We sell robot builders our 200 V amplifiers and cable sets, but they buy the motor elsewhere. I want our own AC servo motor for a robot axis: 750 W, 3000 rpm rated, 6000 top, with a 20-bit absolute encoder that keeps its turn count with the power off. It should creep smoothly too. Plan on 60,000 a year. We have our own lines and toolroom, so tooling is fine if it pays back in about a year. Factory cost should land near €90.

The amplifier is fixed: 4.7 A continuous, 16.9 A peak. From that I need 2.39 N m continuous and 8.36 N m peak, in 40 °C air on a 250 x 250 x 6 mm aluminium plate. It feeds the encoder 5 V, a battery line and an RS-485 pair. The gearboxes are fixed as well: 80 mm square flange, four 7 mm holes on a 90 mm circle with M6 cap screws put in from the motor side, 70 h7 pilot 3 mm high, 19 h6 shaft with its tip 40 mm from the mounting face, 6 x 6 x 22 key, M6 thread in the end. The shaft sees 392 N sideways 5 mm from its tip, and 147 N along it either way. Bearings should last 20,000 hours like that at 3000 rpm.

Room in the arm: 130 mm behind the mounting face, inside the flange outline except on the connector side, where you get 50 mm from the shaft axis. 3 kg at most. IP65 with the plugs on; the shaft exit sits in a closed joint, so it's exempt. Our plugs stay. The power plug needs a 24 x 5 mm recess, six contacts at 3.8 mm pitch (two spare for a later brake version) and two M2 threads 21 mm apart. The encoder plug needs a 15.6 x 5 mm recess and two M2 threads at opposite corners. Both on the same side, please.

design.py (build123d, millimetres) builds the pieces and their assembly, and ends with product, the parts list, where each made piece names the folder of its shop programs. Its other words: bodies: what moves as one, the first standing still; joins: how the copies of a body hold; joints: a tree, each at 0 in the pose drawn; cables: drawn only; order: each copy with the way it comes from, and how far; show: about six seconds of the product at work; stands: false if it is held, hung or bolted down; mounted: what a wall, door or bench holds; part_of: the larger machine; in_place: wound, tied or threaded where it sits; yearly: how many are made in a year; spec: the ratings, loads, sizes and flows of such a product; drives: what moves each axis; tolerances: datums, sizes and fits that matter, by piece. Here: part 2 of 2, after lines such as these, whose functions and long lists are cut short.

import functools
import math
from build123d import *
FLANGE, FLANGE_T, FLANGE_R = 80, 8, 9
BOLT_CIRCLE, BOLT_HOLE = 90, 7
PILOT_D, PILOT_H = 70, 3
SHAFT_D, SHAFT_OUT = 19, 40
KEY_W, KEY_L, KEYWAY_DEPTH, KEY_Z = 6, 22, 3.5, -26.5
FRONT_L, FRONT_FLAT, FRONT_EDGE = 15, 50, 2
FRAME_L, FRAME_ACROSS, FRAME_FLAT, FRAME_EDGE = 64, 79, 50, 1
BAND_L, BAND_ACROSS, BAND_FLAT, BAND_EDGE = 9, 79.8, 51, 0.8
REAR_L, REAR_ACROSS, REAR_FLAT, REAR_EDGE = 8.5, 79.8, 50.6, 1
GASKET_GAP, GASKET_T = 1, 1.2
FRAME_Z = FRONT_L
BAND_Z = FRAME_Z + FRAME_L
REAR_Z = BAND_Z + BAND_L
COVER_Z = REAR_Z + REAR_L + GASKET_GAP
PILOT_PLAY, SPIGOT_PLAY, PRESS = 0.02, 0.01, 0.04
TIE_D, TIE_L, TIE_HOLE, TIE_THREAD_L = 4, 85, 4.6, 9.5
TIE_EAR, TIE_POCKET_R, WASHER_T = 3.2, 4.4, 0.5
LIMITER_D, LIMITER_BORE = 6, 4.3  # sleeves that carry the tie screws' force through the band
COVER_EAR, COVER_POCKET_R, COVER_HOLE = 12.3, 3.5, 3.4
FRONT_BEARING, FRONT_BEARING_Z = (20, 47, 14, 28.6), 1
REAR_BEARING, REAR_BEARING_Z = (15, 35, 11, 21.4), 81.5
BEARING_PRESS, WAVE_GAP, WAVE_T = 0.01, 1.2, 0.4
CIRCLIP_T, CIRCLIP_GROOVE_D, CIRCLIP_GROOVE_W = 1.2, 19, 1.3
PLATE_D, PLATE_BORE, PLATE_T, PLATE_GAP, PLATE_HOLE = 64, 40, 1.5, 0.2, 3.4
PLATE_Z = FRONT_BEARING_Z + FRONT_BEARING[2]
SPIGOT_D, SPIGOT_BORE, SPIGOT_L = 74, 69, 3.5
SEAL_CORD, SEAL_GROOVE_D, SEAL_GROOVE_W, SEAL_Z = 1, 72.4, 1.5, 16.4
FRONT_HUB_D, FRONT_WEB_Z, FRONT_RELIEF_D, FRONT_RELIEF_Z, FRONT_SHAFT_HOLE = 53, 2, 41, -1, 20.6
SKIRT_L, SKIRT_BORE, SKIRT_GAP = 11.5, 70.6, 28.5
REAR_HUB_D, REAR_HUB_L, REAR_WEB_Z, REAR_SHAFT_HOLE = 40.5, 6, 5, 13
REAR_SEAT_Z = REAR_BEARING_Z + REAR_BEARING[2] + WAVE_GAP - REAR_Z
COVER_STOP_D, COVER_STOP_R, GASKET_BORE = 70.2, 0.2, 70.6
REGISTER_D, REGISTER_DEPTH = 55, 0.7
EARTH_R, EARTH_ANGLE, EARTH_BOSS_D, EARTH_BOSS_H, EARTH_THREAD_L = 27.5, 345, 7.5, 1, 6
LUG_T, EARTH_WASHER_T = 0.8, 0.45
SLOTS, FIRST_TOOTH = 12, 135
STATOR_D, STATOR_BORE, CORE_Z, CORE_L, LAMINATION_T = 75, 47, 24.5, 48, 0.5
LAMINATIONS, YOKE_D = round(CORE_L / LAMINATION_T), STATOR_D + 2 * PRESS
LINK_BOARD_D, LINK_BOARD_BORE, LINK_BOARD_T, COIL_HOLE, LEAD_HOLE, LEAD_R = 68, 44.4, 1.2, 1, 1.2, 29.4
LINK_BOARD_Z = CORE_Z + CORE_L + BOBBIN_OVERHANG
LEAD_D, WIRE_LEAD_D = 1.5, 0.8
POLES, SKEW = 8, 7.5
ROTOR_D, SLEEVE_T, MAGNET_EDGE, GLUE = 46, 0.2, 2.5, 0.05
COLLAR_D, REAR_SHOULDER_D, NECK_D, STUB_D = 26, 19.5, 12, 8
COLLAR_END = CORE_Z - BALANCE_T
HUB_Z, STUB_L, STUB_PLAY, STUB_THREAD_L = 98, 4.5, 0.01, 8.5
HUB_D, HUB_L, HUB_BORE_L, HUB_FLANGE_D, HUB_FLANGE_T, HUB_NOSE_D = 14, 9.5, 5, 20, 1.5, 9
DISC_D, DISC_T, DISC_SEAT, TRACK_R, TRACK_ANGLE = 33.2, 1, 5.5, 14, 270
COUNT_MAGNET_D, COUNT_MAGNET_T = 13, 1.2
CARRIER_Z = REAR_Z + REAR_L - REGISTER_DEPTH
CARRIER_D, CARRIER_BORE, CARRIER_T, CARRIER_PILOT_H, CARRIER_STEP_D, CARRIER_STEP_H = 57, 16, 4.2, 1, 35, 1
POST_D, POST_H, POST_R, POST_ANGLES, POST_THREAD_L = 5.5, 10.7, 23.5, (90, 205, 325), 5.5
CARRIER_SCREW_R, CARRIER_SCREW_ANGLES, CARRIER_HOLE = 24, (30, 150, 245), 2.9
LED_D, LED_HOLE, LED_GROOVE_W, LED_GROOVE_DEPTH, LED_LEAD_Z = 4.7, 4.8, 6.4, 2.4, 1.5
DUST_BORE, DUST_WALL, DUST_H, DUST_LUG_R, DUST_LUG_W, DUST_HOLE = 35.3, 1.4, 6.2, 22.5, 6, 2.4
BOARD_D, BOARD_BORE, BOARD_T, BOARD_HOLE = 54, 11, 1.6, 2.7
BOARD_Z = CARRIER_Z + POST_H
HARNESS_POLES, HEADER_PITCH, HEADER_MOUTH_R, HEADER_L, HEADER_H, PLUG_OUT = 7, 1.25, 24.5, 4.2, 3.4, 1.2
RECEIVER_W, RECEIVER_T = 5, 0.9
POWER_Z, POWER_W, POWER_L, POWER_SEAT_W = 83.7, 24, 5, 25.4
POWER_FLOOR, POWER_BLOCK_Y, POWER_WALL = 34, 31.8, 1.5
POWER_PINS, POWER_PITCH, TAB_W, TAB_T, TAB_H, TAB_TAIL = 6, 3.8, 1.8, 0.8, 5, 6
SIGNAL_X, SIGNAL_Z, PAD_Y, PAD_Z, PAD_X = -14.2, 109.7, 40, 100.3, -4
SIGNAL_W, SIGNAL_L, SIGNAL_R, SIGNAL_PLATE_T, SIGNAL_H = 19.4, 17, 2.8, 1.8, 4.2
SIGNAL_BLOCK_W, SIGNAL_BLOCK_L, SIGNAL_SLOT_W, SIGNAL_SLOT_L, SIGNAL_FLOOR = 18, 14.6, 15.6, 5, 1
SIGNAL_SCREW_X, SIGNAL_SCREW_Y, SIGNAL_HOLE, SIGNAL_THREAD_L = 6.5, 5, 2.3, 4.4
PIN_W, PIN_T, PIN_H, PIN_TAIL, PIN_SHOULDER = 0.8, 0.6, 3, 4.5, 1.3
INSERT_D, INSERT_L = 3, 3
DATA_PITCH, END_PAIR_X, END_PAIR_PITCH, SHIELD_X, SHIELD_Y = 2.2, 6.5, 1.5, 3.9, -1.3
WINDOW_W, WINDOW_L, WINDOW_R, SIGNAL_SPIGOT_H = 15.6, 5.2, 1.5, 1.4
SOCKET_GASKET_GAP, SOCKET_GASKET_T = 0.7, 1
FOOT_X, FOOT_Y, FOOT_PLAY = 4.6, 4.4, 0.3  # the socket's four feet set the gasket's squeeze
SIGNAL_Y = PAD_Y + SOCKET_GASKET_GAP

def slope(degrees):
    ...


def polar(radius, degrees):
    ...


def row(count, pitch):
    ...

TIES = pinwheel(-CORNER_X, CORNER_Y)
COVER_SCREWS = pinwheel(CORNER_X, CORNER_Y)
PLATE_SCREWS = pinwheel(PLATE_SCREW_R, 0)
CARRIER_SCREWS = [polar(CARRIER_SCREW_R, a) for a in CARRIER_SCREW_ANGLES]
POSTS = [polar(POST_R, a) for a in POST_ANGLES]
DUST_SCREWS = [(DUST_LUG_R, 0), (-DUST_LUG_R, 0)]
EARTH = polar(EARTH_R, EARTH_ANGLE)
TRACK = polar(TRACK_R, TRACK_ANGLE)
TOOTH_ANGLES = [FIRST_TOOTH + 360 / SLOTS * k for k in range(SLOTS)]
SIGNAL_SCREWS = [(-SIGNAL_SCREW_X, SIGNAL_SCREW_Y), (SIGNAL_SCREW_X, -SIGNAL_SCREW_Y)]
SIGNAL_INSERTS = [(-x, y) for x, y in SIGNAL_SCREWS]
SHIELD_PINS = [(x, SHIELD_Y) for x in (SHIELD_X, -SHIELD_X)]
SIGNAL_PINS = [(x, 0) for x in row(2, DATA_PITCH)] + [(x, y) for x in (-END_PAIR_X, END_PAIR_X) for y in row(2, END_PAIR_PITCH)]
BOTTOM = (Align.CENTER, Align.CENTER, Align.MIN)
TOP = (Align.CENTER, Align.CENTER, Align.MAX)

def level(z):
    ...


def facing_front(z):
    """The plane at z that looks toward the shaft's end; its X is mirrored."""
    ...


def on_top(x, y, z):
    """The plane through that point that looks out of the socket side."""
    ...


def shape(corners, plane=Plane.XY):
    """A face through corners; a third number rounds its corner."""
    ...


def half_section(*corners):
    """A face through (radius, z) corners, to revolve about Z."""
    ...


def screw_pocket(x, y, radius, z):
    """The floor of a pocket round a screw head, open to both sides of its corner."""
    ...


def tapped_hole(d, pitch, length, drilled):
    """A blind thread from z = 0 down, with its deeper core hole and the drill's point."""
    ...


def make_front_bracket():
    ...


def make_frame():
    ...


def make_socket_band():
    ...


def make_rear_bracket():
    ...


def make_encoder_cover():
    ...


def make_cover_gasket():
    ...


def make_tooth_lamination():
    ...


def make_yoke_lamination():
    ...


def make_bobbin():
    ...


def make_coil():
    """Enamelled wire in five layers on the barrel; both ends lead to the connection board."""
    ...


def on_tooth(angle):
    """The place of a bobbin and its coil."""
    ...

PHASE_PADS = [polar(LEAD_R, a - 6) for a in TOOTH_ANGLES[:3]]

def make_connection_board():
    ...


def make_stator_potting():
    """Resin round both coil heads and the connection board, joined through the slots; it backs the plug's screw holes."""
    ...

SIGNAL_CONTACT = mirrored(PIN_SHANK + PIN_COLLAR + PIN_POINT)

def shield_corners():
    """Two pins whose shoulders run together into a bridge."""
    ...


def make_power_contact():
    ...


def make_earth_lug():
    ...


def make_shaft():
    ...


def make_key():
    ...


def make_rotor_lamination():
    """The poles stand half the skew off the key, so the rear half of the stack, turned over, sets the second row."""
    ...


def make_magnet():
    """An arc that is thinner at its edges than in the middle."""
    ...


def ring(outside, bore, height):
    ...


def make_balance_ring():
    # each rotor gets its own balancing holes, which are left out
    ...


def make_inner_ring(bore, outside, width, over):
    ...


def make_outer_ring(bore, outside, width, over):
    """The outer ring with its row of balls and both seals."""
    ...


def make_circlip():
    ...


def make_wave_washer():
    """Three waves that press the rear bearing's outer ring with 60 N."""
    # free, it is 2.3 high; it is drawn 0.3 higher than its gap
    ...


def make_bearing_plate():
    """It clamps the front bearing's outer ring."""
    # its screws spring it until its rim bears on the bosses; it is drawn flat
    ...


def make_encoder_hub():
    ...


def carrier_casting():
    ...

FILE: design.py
def make_encoder_carrier():
    pilot_r = (REGISTER_D - PILOT_PLAY) / 2
    with BuildPart() as carrier:
        add(carrier_casting())
        revolve(half_section((0, -2), (CARRIER_D, -2), (CARRIER_D, CARRIER_PILOT_H), (pilot_r, CARRIER_PILOT_H), (pilot_r, 0.3),
            (pilot_r - 0.3, 0), (0, 0)), Axis.Z, mode=Mode.SUBTRACT)
        split(bisect_by=level(POST_H), keep=Keep.BOTTOM)
        with Locations(*[(x, y, POST_H) for x, y in POSTS]):
            add(tapped_hole(2.5, 0.45, POST_THREAD_L, POST_THREAD_L + 1.5), mode=Mode.SUBTRACT)
        for places, d in ((CARRIER_SCREWS, CARRIER_HOLE), (DUST_SCREWS, 2), ([TRACK], LED_HOLE)):
            with Locations(*places):
                Hole(d / 2)
    return carrier.part


def dust_ring_body():
    with BuildPart() as body:
        with BuildSketch():
            Circle(DUST_BORE / 2 + DUST_WALL + 0.15)
        extrude(amount=DUST_H, taper=1)
        with BuildSketch():
            SlotCenterToCenter(2 * DUST_LUG_R, DUST_LUG_W)
        extrude(amount=DUST_WALL, taper=1)
    return body.part


def make_dust_ring():
    with BuildPart() as dust:
        add(dust_ring_body())
        Cone(DUST_BORE / 2 + DUST_H * slope(1), DUST_BORE / 2, DUST_H, align=BOTTOM, mode=Mode.SUBTRACT)
        with Locations(*DUST_SCREWS):
            Hole(DUST_HOLE / 2)
    return dust.part


def make_light_source():
    """An infrared LED in a TO-46 can with a lens; its leads are bent along the carrier's groove."""
    drop = LED_GROOVE_DEPTH - LED_LEAD_Z
    with BuildPart() as led:
        revolve(half_section((0, -0.4), (2.7, -0.4), (2.7, 0), (LED_D / 2, 0), (LED_D / 2, 4, 1.5), (0, 4)), Axis.Z)
        with Locations(*[(0, y, -drop - 0.2) for y in row(2, 2.5)]):
            Box(0.4, 0.4, drop, align=(Align.MIN, Align.CENTER, Align.MIN))
            Box(5, 0.4, 0.4, align=(Align.MIN, Align.CENTER, Align.MIN))
    return led.part


def make_receiver():
    with BuildPart() as chip:
        Box(RECEIVER_W, RECEIVER_W, RECEIVER_T, align=TOP)
    return chip.part


def make_encoder_board():
    with BuildPart() as board:
        add(ring(BOARD_D, BOARD_BORE, BOARD_T))
        with Locations(*POSTS):
            Hole(BOARD_HOLE / 2)
    return board.part


def make_plug(poles):
    """A 1.25 mm crimp housing with its key; it points along -X from the mouth of its header."""
    with BuildPart() as plug:
        with Locations((PLUG_OUT, 0, HEADER_H / 2)):
            Box(PLUG_OUT + 3, (poles + 0.5) * HEADER_PITCH, HEADER_H - 1.2, align=(Align.MAX, Align.CENTER, Align.CENTER))
        with Locations((PLUG_OUT, 0, HEADER_H - 0.6)):
            Box(PLUG_OUT + 3, 1, 0.3, align=(Align.MAX, Align.CENTER, Align.MIN))
    return plug.part


def make_header(poles):
    with BuildPart() as header:
        Box(HEADER_L, (poles - 1) * HEADER_PITCH + 3, HEADER_H, align=(Align.MAX, Align.CENTER, Align.MIN))
        add(make_plug(poles), mode=Mode.SUBTRACT)
    return header.part


def signal_slot():
    """The room of the encoder plug, and the holes of the contacts."""
    with BuildPart() as room:
        with BuildSketch(facing_front(SIGNAL_H)):
            RectangleRounded(SIGNAL_SLOT_W, SIGNAL_SLOT_L, 0.8)
        extrude(amount=SIGNAL_H - SIGNAL_FLOOR, taper=1)
        with Locations(*[(x, y, -SIGNAL_SPIGOT_H) for x, y in SIGNAL_PINS + SHIELD_PINS]):
            Box(PIN_W, PIN_T, SIGNAL_SPIGOT_H + SIGNAL_FLOOR, align=BOTTOM)
    return room.part


def socket_corners(play=0.0):
    """The four corners beyond the inner edges of the socket's feet."""
    with BuildSketch() as corners:
        with GridLocations(2 * FOOT_X + SIGNAL_W, 2 * FOOT_Y + SIGNAL_L, 2, 2):
            RectangleRounded(SIGNAL_W + 2 * play, SIGNAL_L + 2 * play, 0.5 + play)
    return corners.sketch


def make_encoder_socket():
    with BuildPart() as socket:
        with BuildSketch():
            RectangleRounded(SIGNAL_W, SIGNAL_L, SIGNAL_R)
        extrude(amount=SIGNAL_PLATE_T, taper=2)
        fillet(socket.faces().sort_by(Axis.Z)[-1].edges(), 0.5)
        with BuildSketch(level(SIGNAL_PLATE_T)):
            RectangleRounded(SIGNAL_BLOCK_W, SIGNAL_BLOCK_L, 2.4)
            for x, y in SIGNAL_SCREWS:
                add(screw_pocket(x, y + math.copysign(0.2, y), 2.3, 0), mode=Mode.SUBTRACT)
        extrude(amount=SIGNAL_H - SIGNAL_PLATE_T, taper=1)
        # a spigot finds the cover's window
        with BuildSketch(facing_front(0)):
            RectangleRounded(WINDOW_W - 0.4, WINDOW_L - 0.4, 1.4)
        extrude(amount=SIGNAL_SPIGOT_H, taper=4)
        with BuildSketch(facing_front(0)):
            RectangleRounded(SIGNAL_W, SIGNAL_L, SIGNAL_R)
            add(socket_corners(), mode=Mode.INTERSECT)
        extrude(amount=SOCKET_GASKET_GAP, taper=2)
        add(signal_slot(), mode=Mode.SUBTRACT)
        with Locations(*SIGNAL_SCREWS):
            Hole(SIGNAL_HOLE / 2)
        with Locations(*[(x, y, SIGNAL_H) for x, y in SIGNAL_INSERTS]):
            Hole(INSERT_D / 2, INSERT_L)
    return socket.part


def make_socket_gasket():
    with BuildPart() as gasket:
        with BuildSketch():
            RectangleRounded(SIGNAL_W, SIGNAL_L, SIGNAL_R)
            RectangleRounded(WINDOW_W, WINDOW_L, WINDOW_R, mode=Mode.SUBTRACT)
            add(socket_corners(FOOT_PLAY), mode=Mode.SUBTRACT)
        extrude(amount=SOCKET_GASKET_T)
    return gasket.part


def make_signal_contact():
    with BuildPart() as contact:
        extrude(shape(SIGNAL_CONTACT), PIN_T)
    return contact.part


def make_shield_contact():
    with BuildPart() as contact:
        extrude(shape(shield_corners()), PIN_T)
    return contact.part


# ---------------------------------------------------------------- standard parts

HEADS = {"ISO4762": {3: (5.5, 3, 2.5), 4: (7, 4, 3)}, "ISO7380": {3: (5.7, 1.65, 2)}, "ISO7045": {2: (4, 1.6), 2.5: (5, 2.1), 3: (5.6, 2.4)}}


def make_screw(standard, d, length):
    across, height, *key = HEADS[standard][d]
    crown = {"ISO4762": 0.1, "ISO7380": 0.8, "ISO7045": 0.55}[standard] * height
    with BuildPart() as screw:
        revolve(half_section((0, -length), (0.38 * d, -length), (d / 2, 0.12 * d - length), (d / 2, 0), (across / 2, 0),
            (across / 2, height, crown), (0, height)), Axis.Z)
        with BuildSketch(level(height)):
            if key:
                RegularPolygon(key[0] / 2, 6, major_radius=False)
            else:
                Rectangle(0.55 * across, 0.2 * d)
                Rectangle(0.2 * d, 0.55 * across)
        extrude(amount=-0.55 * height, mode=Mode.SUBTRACT)
    return screw.part


def make_o_ring():
    with BuildPart() as seal:
        Torus((SEAL_GROOVE_D + SPIGOT_D) / 4, SEAL_CORD / 2)
    return seal.part


def make_insert():
    # its knurl and groove are left plain
    with BuildPart() as insert:
        Cylinder(INSERT_D / 2, INSERT_L, align=TOP)
        Hole(1)
    return insert.part


# ---------------------------------------------------------------- assembly

# The motor lies on its side with the sockets up and the shaft along +x.
MOTOR = Plane((0, 0, FLANGE / 2), x_dir=(0, -1, 0), z_dir=(-1, 0, 0)).location
SOCKET = MOTOR * on_top(SIGNAL_X, SIGNAL_Y, SIGNAL_Z).location
STACK = [CORE_Z + k * LAMINATION_T for k in range(LAMINATIONS)]
MAGNET_PLACES = [(CORE_Z + half * CORE_L / 2, (half - 0.5) * SKEW + 360 / POLES * k) for half in (0, 1) for k in range(POLES)]
BOARD_TOP = BOARD_Z + BOARD_T
HARNESS_ANGLE = 0


def at(z, x=0, y=0, turn=0):
    return MOTOR * Pos(x, y, z) * Rot(0, 0, turn)


def in_core(z):
    """The place of a rotor lamination; those of the rear half are turned over."""
    return at(z) if z < CORE_Z + CORE_L / 2 else at(z + LAMINATION_T) * Rot(0, 180, 0)


def header_at(angle):
    return at(BOARD_TOP, *polar(HEADER_MOUTH_R, angle), angle)


def in_socket(x, y):
    return SOCKET * Pos(x, y + PIN_T / 2, SIGNAL_FLOOR) * Rot(90, 0, 0)


if __name__ == "__main__":
    tooth, yoke, core = make_tooth_lamination(), make_yoke_lamination(), make_rotor_lamination()
    bobbin, coil, magnet, balance = make_bobbin(), make_coil(), make_magnet(), make_balance_ring()
    tab, pin, insert, washer = make_power_contact(), make_signal_contact(), make_insert(), ring(7, 4.3, WASHER_T)
    tie_screw, cover_screw, plate_screw = make_screw("ISO4762", TIE_D, TIE_L), make_screw("ISO7045", 3, 20), make_screw("ISO7380", 3, 8)
    long_screw, short_screw, small_screw = make_screw("ISO7045", 2.5, 10), make_screw("ISO7045", 2.5, 6), make_screw("ISO7045", 2, 6)
    earth = at(REAR_Z - EARTH_BOSS_H, *EARTH, EARTH_ANGLE) * Rot(0, 180, 0)
    assembly = Compound(children=[
        at(0) * make_front_bracket(),  # Front bracket-1
        at(FRAME_Z) * make_frame(),  # Frame-1
        at(BAND_Z) * make_socket_band(),  # Socket band-1
        *[at(BAND_Z, *p) * ring(LIMITER_D, LIMITER_BORE, BAND_L) for p in TIES],  # Band sleeve
        at(REAR_Z) * make_rear_bracket(),  # Rear bracket-1
        at(COVER_Z - (GASKET_GAP + GASKET_T) / 2) * make_cover_gasket(),  # Cover gasket-1
        at(COVER_Z) * make_encoder_cover(),  # Encoder cover-1
        at(SEAL_Z) * make_o_ring(),  # Spigot O-ring-1
        *[at(REAR_Z + TIE_EAR, *p) * washer for p in TIES],  # Tie washer
        *[at(REAR_Z + TIE_EAR + WASHER_T, *p) * tie_screw for p in TIES],  # Tie screw
        *[at(COVER_Z + COVER_EAR, *p) * cover_screw for p in COVER_SCREWS],  # Cover screw with thread lock
        *[at(z, turn=FIRST_TOOTH) * tooth for z in STACK],  # Stator tooth lamination
        *[at(z, turn=FIRST_TOOTH) * yoke for z in STACK],  # Stator yoke lamination
        *[MOTOR * on_tooth(a) * bobbin for a in TOOTH_ANGLES],  # Bobbin
        *[MOTOR * on_tooth(a) * coil for a in TOOTH_ANGLES],  # Stator coil
        at(LINK_BOARD_Z) * make_connection_board(),  # Connection board-1
        at(0) * make_stator_potting(),  # Stator potting-1
        *[at(POWER_Z - TAB_T / 2, x, POWER_FLOOR) * tab for x in row(POWER_PINS, POWER_PITCH)],  # Power contact
        earth * make_earth_lug(),  # Earth lug-1
        earth * Pos(0, 0, LUG_T) * ring(5.5, 3.2, EARTH_WASHER_T),  # Earth washer-1
        earth * Pos(0, 0, LUG_T + EARTH_WASHER_T) * make_screw("ISO7045", 3, 6),  # Earth screw-1
        at(0) * make_shaft(),  # Shaft-1
        MOTOR * (-on_top(0, KEYWAY_DEPTH - SHAFT_D / 2, KEY_Z)).location * make_key(),  # Key-1
        *[at(z) * balance for z in (COLLAR_END, CORE_Z + CORE_L)],  # Balance ring
        *[in_core(z) * core for z in STACK],  # Rotor lamination
        *[at(z, turn=angle) * magnet for z, angle in MAGNET_PLACES],  # Rotor magnet
        at(CORE_Z) * ring(ROTOR_D, ROTOR_D - 2 * SLEEVE_T, CORE_L),  # Rotor sleeve-1
        at(FRONT_BEARING_Z) * make_inner_ring(*FRONT_BEARING),  # Front bearing inner ring-1
        at(FRONT_BEARING_Z) * make_outer_ring(*FRONT_BEARING),  # Front bearing outer ring-1
        at(FRONT_BEARING_Z - CIRCLIP_T) * make_circlip(),  # Circlip-1
        at(PLATE_Z) * make_bearing_plate(),  # Bearing plate-1
        *[at(PLATE_Z + PLATE_T, *p) * plate_screw for p in PLATE_SCREWS],  # Plate screw with thread lock
        at(REAR_BEARING_Z) * make_inner_ring(*REAR_BEARING),  # Rear bearing inner ring-1
        at(REAR_BEARING_Z) * make_outer_ring(*REAR_BEARING),  # Rear bearing outer ring-1
        at(REAR_Z + REAR_SEAT_Z - WAVE_GAP - 0.15) * make_wave_washer(),  # Wave washer-1
        at(CARRIER_Z) * make_encoder_carrier(),  # Encoder carrier-1
        *[at(CARRIER_Z + CARRIER_T, *p) * long_screw for p in CARRIER_SCREWS],  # Carrier screw with thread lock
        at(CARRIER_Z + LED_GROOVE_DEPTH, *TRACK, TRACK_ANGLE) * make_light_source(),  # Encoder LED-1
        at(CARRIER_Z + CARRIER_T) * make_dust_ring(),  # Dust ring-1
        *[at(CARRIER_Z + CARRIER_T + DUST_WALL, *p) * make_screw("ISO7045", 2, 5) for p in DUST_SCREWS],  # Dust ring screw with thread lock
        at(HUB_Z) * make_encoder_hub(),  # Encoder hub-1
        at(HUB_Z + DISC_SEAT) * ring(DISC_D, HUB_D, DISC_T),  # Code disc-1
        at(HUB_Z + DISC_SEAT + DISC_T) * ring(COUNT_MAGNET_D, HUB_NOSE_D, COUNT_MAGNET_T),  # Counting magnet-1
        at(HUB_Z + HUB_L) * make_screw("ISO4762", 3, 12),  # Hub screw with thread lock-1
        at(BOARD_Z) * make_encoder_board(),  # Encoder board-1
        at(BOARD_Z, *TRACK) * make_receiver(),  # Optical receiver-1
        *[at(BOARD_TOP, *p) * short_screw for p in POSTS],  # Board screw with thread lock
        header_at(HARNESS_ANGLE) * make_header(HARNESS_POLES),  # Harness header-1
        header_at(HARNESS_ANGLE) * make_plug(HARNESS_POLES),  # Harness plug-1
        header_at(TRACK_ANGLE) * make_header(2),  # LED header-1
        header_at(TRACK_ANGLE) * make_plug(2),  # LED plug-1
        SOCKET * Pos(0, 0, -(SOCKET_GASKET_GAP + SOCKET_GASKET_T) / 2) * make_socket_gasket(),  # Socket gasket-1
        SOCKET * make_encoder_socket(),  # Encoder socket-1
        *[in_socket(*p) * pin for p in SIGNAL_PINS],  # Signal contact
        in_socket(0, SHIELD_Y) * make_shield_contact(),  # Shield contact-1
        *[SOCKET * Pos(*p, SIGNAL_H) * insert for p in SIGNAL_INSERTS],  # Socket insert
        *[SOCKET * Pos(*p, SIGNAL_PLATE_T) * small_screw for p in SIGNAL_SCREWS],  # Socket screw with thread lock
    ])


def world(x, y, z):
    return [round(v, 2) for v in (MOTOR * Pos(x, y, z)).position]


def way(x, y, z):
    return [round(v, 3) for v in (MOTOR * Pos(x, y, z)).position - MOTOR.position]


def cable(d, finish, stations):
    return {"d": d, "finish": finish, "through": [["housing", world(*point), way(*heading)] for point, heading in stations]}


def power_lead(finish, start, contact, depth):
    """From its pad back to that depth, round the bearing's hub, and forward again onto the tail of its tab."""
    bend, tail = 4.8, (row(POWER_PINS, POWER_PITCH)[contact], POWER_FLOOR - TAB_TAIL + 1.4)
    first, last, turn = math.degrees(math.atan2(start[1], start[0])) % 360, math.degrees(math.atan2(tail[1], tail[0])), math.degrees(bend / LEAD_R)
    return cable(LEAD_D, finish, [
        ((*start, LINK_BOARD_Z + LINK_BOARD_T), (0, 0, 1)), ((*start, depth - bend), (0, 0, 1)),
        *[((*polar(LEAD_R, a), depth), (*polar(1, a - 90), 0)) for a in (first - turn, (first + last) / 2, last + turn)],
        ((*tail, depth - bend), (0, 0, -1)), *([((*tail, POWER_Z + TAB_T / 2), (0, 0, -1))] if depth - bend > POWER_Z + 1 else [])])


def earth_lead():
    bend, depth, tail = 4.8, POWER_Z + TAB_T / 2 + 4.8, (row(POWER_PINS, POWER_PITCH)[0], POWER_FLOOR - TAB_TAIL + 1.4)
    lug = Pos(*EARTH, REAR_Z - EARTH_BOSS_H) * Rot(0, 0, EARTH_ANGLE) * Pos(0, 9, -1.5)
    return cable(LEAD_D, "#7fae1f plastic", [
        ((*tail, depth - bend), (0, 0, 1)), ((*polar(30.6, 62), depth), (*polar(1, -28), 0)), ((*polar(31, 32), depth - 2), (*polar(1, -58), -0.15)),
        (tuple(lug.position), (*polar(1, EARTH_ANGLE - 90), 0))])


def harness_wire(k, finish):
    """From the plug over the board and through the cover's window to a contact of the socket; the supply pair crosses under the others."""
    across, along = [SHIELD_PINS[0], *SIGNAL_PINS][k]
    x, y, z = SIGNAL_X + across, row(HARNESS_POLES, HEADER_PITCH)[k], SIGNAL_Z - along
    out, low, bend = HEADER_MOUTH_R + PLUG_OUT + 0.8, BOARD_TOP + HEADER_H / 2, 2.45 if across == END_PAIR_X else 2.9
    high, lane = low + 2 * bend, x - along * 0.6
    return cable(WIRE_LEAD_D, finish, [
        ((out - 0.8, y, low), (1, 0, 0)), ((out, y, low), (1, 0, 0)), ((out + bend, y, low + bend), (0, 0, 1)), ((out, y, high), (-1, 0, 0)),
        ((lane + 7, y, high), (-1, 0, 0)), ((lane, y + 7, high), (0, 1, 0)), ((lane, 13, high), (0, 1, 0)),
        ((SIGNAL_X + 0.9 * across, 26, z), (0, 1, 0)), ((x, SIGNAL_Y + SIGNAL_FLOOR - PIN_TAIL, z), (0, 1, 0))])


def led_lead(x):
    """From the light source along the carrier's groove and round the board's edge to its plug."""
    low, high, out, bend = CARRIER_Z + LED_LEAD_Z, BOARD_TOP + HEADER_H / 2, CARRIER_D / 2 + 0.2, 2.2
    return cable(0.6, "#c8781e plastic", [
        ((x, -TRACK_R - 5, low), (0, -1, 0)), ((x, -out, low), (0, -1, 0)), ((x, -out - bend, low + bend), (0, 0, 1)),
        ((x / 2, -out - bend, high - bend), (0, 0, 1)),
        ((x / 2, -out, high), (0, 1, 0)), ((x / 2, -HEADER_MOUTH_R - PLUG_OUT, high), (0, 1, 0))])


def copies(piece, count):
    return [f"{piece}-{k + 1}" for k in range(count)]


def made(material, finish, folder, **more):
    return {"folder": folder, "material": material, "finish": finish, **more}


def bought(name, finish, **more):
    return {"bought": name, "finish": finish, **more}


def put(names, side, travel, **more):
    return {"put": [names] if isinstance(names, str) else names, "from": side, "travel": travel, **more}


def fit(diameter, z, size, **more):
    return {"at": [diameter / 2, 0, z], "size": size, **more}


def face_at(radius, z, place=0.05):
    return {"at": [radius, 0, z], "place": place}


def drawing(seat, register, *fits):
    """Datum A is the face on which the piece seats, B its register."""
    return {"general": "ISO 2768-mK", "datums": [seat, register["at"]], "features": [register, *fits]}


def stacked(names):
    return [{"put": names[:1]}, *[put(name, BACK, 2) for name in names[1:]]]


BACK, FRONT, UP, DOWN = way(0, 0, 1), way(0, 0, -1), way(0, 1, 0), way(0, -1, 0)
TEETH, YOKES, CORES = (copies(name, LAMINATIONS) for name in ("Stator tooth lamination", "Stator yoke lamination", "Rotor lamination"))
BOBBINS, COILS, MAGNETS = copies("Bobbin", SLOTS), copies("Stator coil", SLOTS), copies("Rotor magnet", 2 * POLES)
TABS, PINS = copies("Power contact", POWER_PINS), [*copies("Signal contact", len(SIGNAL_PINS)), "Shield contact-1"]
SLEEVES, INSERTS = copies("Band sleeve", len(TIES)), copies("Socket insert", len(SIGNAL_INSERTS))
PAINT, RESIN, IRON, BLACK = "#181c1b paint", "#1e2221 plastic", "electrical steel M400-50A", "blackened steel"
BEARING_KIND = "2RZ C3, non-contact seals, polyurea grease for 150 C"

product = {
    "name": "AC servo motor 750 W",
    "yearly": 60000,
    "part_of": "robot axis",
    "stands": False,
    "mounted": ["Front bracket-1"],
    "pieces": {
        "Front bracket": made("aluminium A380", PAINT, "front_bracket"),
        "Frame": made("aluminium 6063-T6", PAINT, "frame", inside="aluminium"),
        "Socket band": made("PBT-GF30 V0", RESIN, "socket_band"),
        "Rear bracket": made("aluminium A380", PAINT, "rear_bracket"),
        # 50 Shore A
        "Cover gasket": made("rubber NBR", "#8a8f8a rubber", "cover_gasket"),
        "Encoder cover": made("aluminium A380", PAINT, "encoder_cover"),
        "Stator tooth lamination": made(IRON, "steel", "tooth_lamination"),
        "Stator yoke lamination": made(IRON, "steel", "yoke_lamination"),
        "Bobbin": made("PPS-GF40", "#b89f76 plastic", "bobbin"),
        "Stator coil": made("copper", "copper", "stator_coil"),
        "Connection board": made("FR4", "green", "connection_board"),
        "Power contact": made("brass C260", "gold", "power_contact"),
        "Shaft": made("steel C45", "steel", "shaft"),
        "Balance ring": made("brass C260", "brass", "balance_ring"),
        "Rotor lamination": made(IRON, "steel", "rotor_lamination"),
        "Bearing plate": made("spring steel", BLACK, "bearing_plate"),
        "Encoder carrier": made("aluminium A380", "aluminium", "encoder_carrier"),
        "Dust ring": made("PBT-GF30", "black plastic", "dust_ring"),
        # ferritic steel grows with heat nearly as the glass disc does
        "Encoder hub": made("stainless steel 430", "stainless steel", "encoder_hub"),
        "Encoder board": made("FR4", "green", "encoder_board"),
        "Socket gasket": made("foam", "#1c2436 rubber", "socket_gasket"),
        "Encoder socket": made("PBT-GF30 V0", "#1d2329 plastic", "encoder_socket"),
        "Signal contact": made("phosphor bronze", "gold", "signal_contact"),
        "Shield contact": made("phosphor bronze", "tin", "shield_contact"),
        "Stator potting": bought("filled epoxy potting resin, class F", "#30302c plastic", material="epoxy", grams=43),
        "Rotor magnet": bought("arc magnet NdFeB N48SH, nickel plated", "nickel", material="NdFeB", grams=8.3),
        "Rotor sleeve": bought("glass fibre banding tape 0.2 mm, epoxy bonded", "#c9c08a plastic", material="glass fibre", grams=2.6),
        "Front bearing inner ring": bought(f"ball bearing 6204 {BEARING_KIND}", "steel"),
        "Front bearing outer ring": bought(f"ball bearing 6204 {BEARING_KIND}", "steel"),
        "Rear bearing inner ring": bought(f"ball bearing 6202 {BEARING_KIND}", "steel"),
        "Rear bearing outer ring": bought(f"ball bearing 6202 {BEARING_KIND}", "steel"),
        "Wave washer": bought("wave spring washer 28 x 34.2 x 0.4, 2.3 high, 60 N", "blackened steel", material="spring steel", flexible=True),
        "Circlip": bought("circlip DIN 471 20 x 1.2", BLACK, material="spring steel", flexible=True),
        "Key": bought("parallel key DIN 6885 A 6 x 6 x 22", "steel", material="steel C45"),
        "Spigot O-ring": bought("ORING 72x1", "black rubber", material="rubber NBR"),
        "Tie screw": bought("ISO4762 M4x85", BLACK),
        # the washers' cone and serrations and the sleeve's slit are left plain
        "Tie washer": bought("serrated safety washer M4, 4.3 x 7 x 0.5", "zinc steel", material="spring steel"),
        "Band sleeve": bought("split compression limiter M4, 4.3 x 6 x 9", "zinc steel", material="spring steel"),
        "Cover screw with thread lock": bought("ISO7045 M3x20", BLACK),
        "Plate screw with thread lock": bought("ISO7380 M3x8", BLACK),
        "Earth screw": bought("ISO7045 M3x6", "zinc steel"),
        "Earth washer": bought("serrated safety washer M3, 3.2 x 5.5 x 0.45", "zinc steel", material="spring steel"),
        "Earth lug": bought("crimp ring terminal M3, 0.75 mm2", "tin", material="copper"),
        "Carrier screw with thread lock": bought("ISO7045 M2.5x10", "zinc steel"),
        "Dust ring screw with thread lock": bought("ISO7045 M2x5", "zinc steel"),
        "Board screw with thread lock": bought("ISO7045 M2.5x6", "zinc steel"),
        "Hub screw with thread lock": bought("ISO4762 M3x12", "zinc steel"),
        "Socket screw with thread lock": bought("ISO7045 M2x6", BLACK),
        "Socket insert": bought("INSERT M2x3", "brass"),
        "Code disc": bought("encoder code disc 33.2 mm, chrome on glass, 512-line nonius tracks", "chrome", material="glass", grams=1.8),
        "Counting magnet": bought("resin-bonded ring magnet 13 x 9 x 1.2, four poles round its rim", "#55585c plastic", material="NdFeB", grams=0.6),
        "Encoder LED": bought("infrared LED 850 nm 20 mA, TO-46 with lens, case isolated", "nickel", grams=0.3),
        "Optical receiver": bought("phased-array encoder receiver iC-PN3312, optoQFN32", "#39424e plastic", grams=0.1),
        "Harness header": bought("PicoBlade header 53261-0771, 7 poles 1 A", "#d98a3a plastic", material="PA6", grams=0.2),
        "Harness plug": bought("PicoBlade plug 51021-0700, 7 poles 1 A", "white plastic", material="PA6", grams=0.1),
        "LED header": bought("PicoBlade header 53261-0271, 2 poles 1 A", "#d98a3a plastic", material="PA6", grams=0.1),
        "LED plug": bought("PicoBlade plug 51021-0200, 2 poles 1 A", "white plastic", material="PA6", grams=0.1),
    },
    "bodies": {
        "housing": ["Front bracket-1"],
        "rotor": [
            "Shaft-1", "Key-1", *copies("Balance ring", 2), *CORES, *MAGNETS, "Rotor sleeve-1", "Front bearing inner ring-1", "Circlip-1",
            "Rear bearing inner ring-1", "Encoder hub-1", "Code disc-1", "Counting magnet-1", "Hub screw with thread lock-1"],
    },
    "joins": [
        # the laminations are bonded by their varnish
        *[[a, b, "glue"] for stack in (TEETH, YOKES, CORES) for a, b in zip(stack, stack[1:])],
        *[[tooth, yoke, "press"] for tooth, yoke in zip(TEETH, YOKES)],
        *[[yoke, "Frame-1", "press"] for yoke in YOKES],
        *[[coil, bobbin, "linked"] for coil, bobbin in zip(COILS, BOBBINS)],
        *[[coil, "Connection board-1", "solder"] for coil in COILS],
        # the resin is poured round a mandrel, with pins in the plug's threads, and bonds the laminations too
        *[["Stator potting-1", name, "glue"] for name in ("Frame-1", "Connection board-1", *BOBBINS, *COILS)],
        *[["Socket band-1", name, "glue"] for name in ("Frame-1", "Rear bracket-1")],
        *[[name, "Socket band-1", "press"] for name in SLEEVES],
        # contacts are pressed into their sockets and sealed there with epoxy
        *[[name, socket, join] for names, socket in ((TABS, "Socket band-1"), (PINS, "Encoder socket-1"))
            for name in names for join in ("press", "glue")],
        *[["Encoder socket-1", name, "overmould"] for name in INSERTS],
        # the core is pressed on with retaining compound for 180 C, which holds it where the punched bore is at its widest
        *[[name, "Shaft-1", "press"] for name in (*CORES, *copies("Balance ring", 2), "Key-1")],
        *[[f"{end} bearing inner ring-1", "Shaft-1", "press"] for end in ("Front", "Rear")],
        ["Balance ring-1", CORES[0], "glue"], ["Balance ring-2", CORES[-1], "glue"], ["Circlip-1", "Shaft-1", "snap"],
        *[[magnet, CORES[LAMINATIONS // 4 + k // POLES * LAMINATIONS // 2], "glue"] for k, magnet in enumerate(MAGNETS)],
        *[["Rotor sleeve-1", magnet, "glue"] for magnet in MAGNETS],
        ["Code disc-1", "Encoder hub-1", "glue"], ["Counting magnet-1", "Encoder hub-1", "glue"], ["Encoder LED-1", "Encoder carrier-1", "glue"],
        *[[name, "Encoder board-1", "solder"] for name in ("Optical receiver-1", "Harness header-1", "LED header-1")],
        ["Harness plug-1", "Harness header-1", "press"], ["LED plug-1", "LED header-1", "press"],
    ],
    "joints": [{"name": "output shaft", "type": "hinge", "on": "housing", "moves": "rotor", "at": world(0, 0, 0), "axis": FRONT}],
    "drives": [{"joint": "output shaft", "by": ["Stator potting-1", "Rotor sleeve-1"], "rated": 2.39, "peak": 8.36,
        "speed": 6000 * 6, "brake": False}],
    # Rails, all from the amplifier, which also holds the fuses, the overload protection and the stop circuit:
    #   U, V, W: 200 V, 4.7 A rated and 16.9 A peak; power tabs, three leads of 0.75 mm2, connection board, four coils a phase, star point
    #   earth: its tab, a lead of 0.75 mm2, lug and screw in the rear bracket
    #   5 V 0.15 A, battery 3.6 V, RS-485 pair and shield: signal pins, seven wires, harness plug, encoder board
    #   light source: 20 mA from the receiver's control output, through the LED plug and two leads
    "cables": [
        *[power_lead(f"{colour} plastic", PHASE_PADS[k], 3 - k, 88.9 + 1.55 * k) for k, colour in enumerate(("red", "white", "blue"))],
        earth_lead(),
        *[harness_wire(k, f"{colour} plastic") for k, colour in enumerate(("green", "white", "#6fa8dc", "#e0a060", "orange", "black", "red"))],
        *[led_lead(x) for x in row(2, 2.5)],
    ],
    "order": [
        {"group": "rotor", "steps": [
            {"put": ["Shaft-1"]}, put("Balance ring-1", BACK, 84), *[put(name, BACK, 84) for name in CORES], put("Balance ring-2", BACK, 40),
            *[put(name, way(*polar(1, angle), 0), 10) for name, (_, angle) in zip(MAGNETS, MAGNET_PLACES)],
            # once the sleeve has cured, the rotor is magnetised and balanced
            {"put": ["Rotor sleeve-1"], "in_place": "wound"},
            put("Bearing plate-1", FRONT, 60), put(["Front bearing inner ring-1", "Front bearing outer ring-1"], FRONT, 60),
            {"put": ["Circlip-1"], "in_place": "opened"},
            put(["Rear bearing inner ring-1", "Rear bearing outer ring-1"], BACK, 25)]},
        *[{"group": f"pole {k + 1}", "steps": [{"put": [bobbin]}, {"put": [coil], "in_place": "wound"}]}
            for k, (bobbin, coil) in enumerate(zip(BOBBINS, COILS))],
        {"group": "yoke", "steps": stacked(YOKES)},
        {"group": "stator", "steps": [
            *stacked(TEETH), *[put(f"@pole {k + 1}", way(*polar(1, a), 0), 15) for k, a in enumerate(TOOTH_ANGLES)],
            put("@yoke", BACK, 59), put("Connection board-1", BACK, 5), put("Frame-1", FRONT, 66),
            # the three phase leads are soldered into the board before the resin is poured
            {"put": ["Stator potting-1"], "in_place": "poured"}]},
        {"group": "band", "steps": [{"put": ["Socket band-1"]}, put(SLEEVES, FRONT, 12), put(TABS, UP, 15)]},
        {"group": "rear", "steps": [{"put": ["Rear bracket-1"]}, put("Earth lug-1", FRONT, 15), put("Earth washer-1", FRONT, 15),
            put("Earth screw-1", FRONT, 20)]},
        {"group": "carrier", "steps": [{"put": ["Encoder carrier-1"]}, put("Encoder LED-1", FRONT, 10), put("Dust ring-1", BACK, 10),
            put(copies("Dust ring screw with thread lock", 2), BACK, 15)]},
        # the disc's tracks are centred optically on the hub's bore within 0.003 before the glue, an epoxy for 150 C, is cured
        {"group": "disc", "steps": [{"put": ["Encoder hub-1"]}, put("Code disc-1", BACK, 8), put("Counting magnet-1", BACK, 8)]},
        {"group": "board", "steps": [{"put": ["Encoder board-1"]}, put("Optical receiver-1", FRONT, 5),
            put(["Harness header-1", "LED header-1"], BACK, 5)]},
        {"group": "socket", "steps": [{"put": ["Encoder socket-1"]}, put(INSERTS, UP, 8), put(PINS, UP, 12)]},
        # the harness is soldered to the contacts, and its plug goes ahead through gasket and window
        {"group": "cover", "steps": [{"put": ["Encoder cover-1"]}, put("Socket gasket-1", UP, 5), put("@socket", UP, 8),
            put(copies("Socket screw with thread lock", 2), UP, 12)]},

        {"put": ["Front bracket-1"]}, {"put": ["Spigot O-ring-1"], "from": BACK, "travel": 6},
        put("@rotor", BACK, 65), put(copies("Plate screw with thread lock", 4), BACK, 94),
        # the phase leads are soldered to their tabs once the band is on, the earth lead while the rear bracket is swung aside
        put("@stator", BACK, 94), put("@band", BACK, 30), put("Wave washer-1", BACK, 15), put("@rear", BACK, 30),
        # tightening: tie screws 1.2 N m, M3 0.8 N m, M2.5 0.3 N m, M2 on plastic 0.06 N m
        put(copies("Tie washer", 4), BACK, 10), put(copies("Tie screw", 4), BACK, 94),
        put("@carrier", BACK, 12), put(copies("Carrier screw with thread lock", 3), BACK, 20),
        # the hub is shifted in its play until the tracks run true to the shaft within 0.005
        # it is clamped at any angle; the angle from the disc's zero to the poles is then stored on the board
        put("@disc", BACK, 12), put("Hub screw with thread lock-1", BACK, 15),
        put("@board", BACK, 8), put(copies("Board screw with thread lock", 3), BACK, 10),
        put("LED plug-1", way(*polar(1, TRACK_ANGLE), 0), 6), put("Cover gasket-1", BACK, 20),
        # the harness is long enough to be plugged in with the cover held 30 off
        put("Harness plug-1", way(*polar(1, HARNESS_ANGLE), 0), 6), put("@cover", BACK, 20),
        put(copies("Cover screw with thread lock", 4), BACK, 32), put("Key-1", DOWN, 8),
    ],
    # the faces set the bearing plate's grip, the wave washer's gap, the gasket's squeeze and the code disc's gap
    "tolerances": {
        "Front bracket": drawing(
            [BOLT_CIRCLE / 2 - BOLT_HOLE, 0, 0], fit(PILOT_D, -PILOT_H / 2, "h7"),
            fit(FRONT_BEARING[1], FLANGE_T, "H7", position=0.02, ra=0.8), fit(SPIGOT_D - SPIGOT_PLAY, FRONT_L + 2.6, "js6", position=0.02),
            face_at(FRONT_RELIEF_D / 2 + 1, FRONT_BEARING_Z, 0.03), face_at(FRONT_HUB_D / 2 - 1, PLATE_Z - PLATE_GAP, 0.03),
            face_at(SPIGOT_D / 2 + 1.5, FRONT_L)),
        "Frame": drawing(
            [FRAME_ACROSS / 2 - 1, 0, FRAME_L], fit(STATOR_D, FRAME_L / 2, "H7"), fit(SPIGOT_D, SPIGOT_L, "H7", position=0.03),
            face_at(FRAME_ACROSS / 2 - 1, 0)),
        "Rear bracket": drawing(
            [REAR_ACROSS / 2 - 1, 0, 0], fit(STATOR_D - SPIGOT_PLAY, -SKIRT_L / 2, "js6"),
            fit(REAR_BEARING[1], 0, "H6", position=0.02, ra=0.8), fit(REGISTER_D, REAR_L - 0.15, "H7", position=0.02),
            face_at(REAR_BEARING[1] / 2 - 2, REAR_SEAT_Z), face_at(REAR_HUB_D / 2, REAR_L - REGISTER_DEPTH),
            face_at(COVER_STOP_D / 2 - 0.3, REAR_L + GASKET_GAP, 0.03), face_at(REAR_ACROSS / 2 - 2, REAR_L, 0.03)),
        "Shaft": drawing(
            [COLLAR_D / 2 - 1, 0, PLATE_Z], fit(FRONT_BEARING[0] + BEARING_PRESS, FLANGE_T, "h5", ra=0.4),
            fit(REAR_BEARING[0] + BEARING_PRESS, REAR_Z, "h5", position=0.01, ra=0.4), fit(SHAFT_D, -SHAFT_OUT / 4, "h6", position=0.02, ra=0.8),
            fit(STUB_D - STUB_PLAY, HUB_Z + STUB_L / 2, "h5", position=0.01),
            face_at(REAR_SHOULDER_D / 2 - 1, REAR_BEARING_Z), face_at(NECK_D / 2 - 1, HUB_Z)),
    },
    "show": [
        {"move": {"output shaft": 180}, "seconds": 1}, {"move": {"output shaft": 90}, "seconds": 0.6},
        {"move": {"output shaft": 1260}, "seconds": 2.6, "steady": True}, {"move": {"output shaft": 0}, "seconds": 2}],
    "spec": {
        "size": [159, 80, None], "grams": 2700, "volts": 200, "watts": 750, "rpm": 6000,
        # with both plugs on, and except at the shaft's gap, which has no lip seal
        "ip": 65,
        "mates": [["Front bracket-1", "PCD 90"], ["Shaft-1", "M6"]],
        "loads": [
            {"on": "Shaft-1", "newtons": 392, "way": DOWN, "at": world(0, 0, 5 - SHAFT_OUT)},
            {"on": "Shaft-1", "newtons": 147, "way": BACK, "at": world(0, 0, -SHAFT_OUT)},
            {"joint": "output shaft", "newton_metres": 8.36}],
    },
}
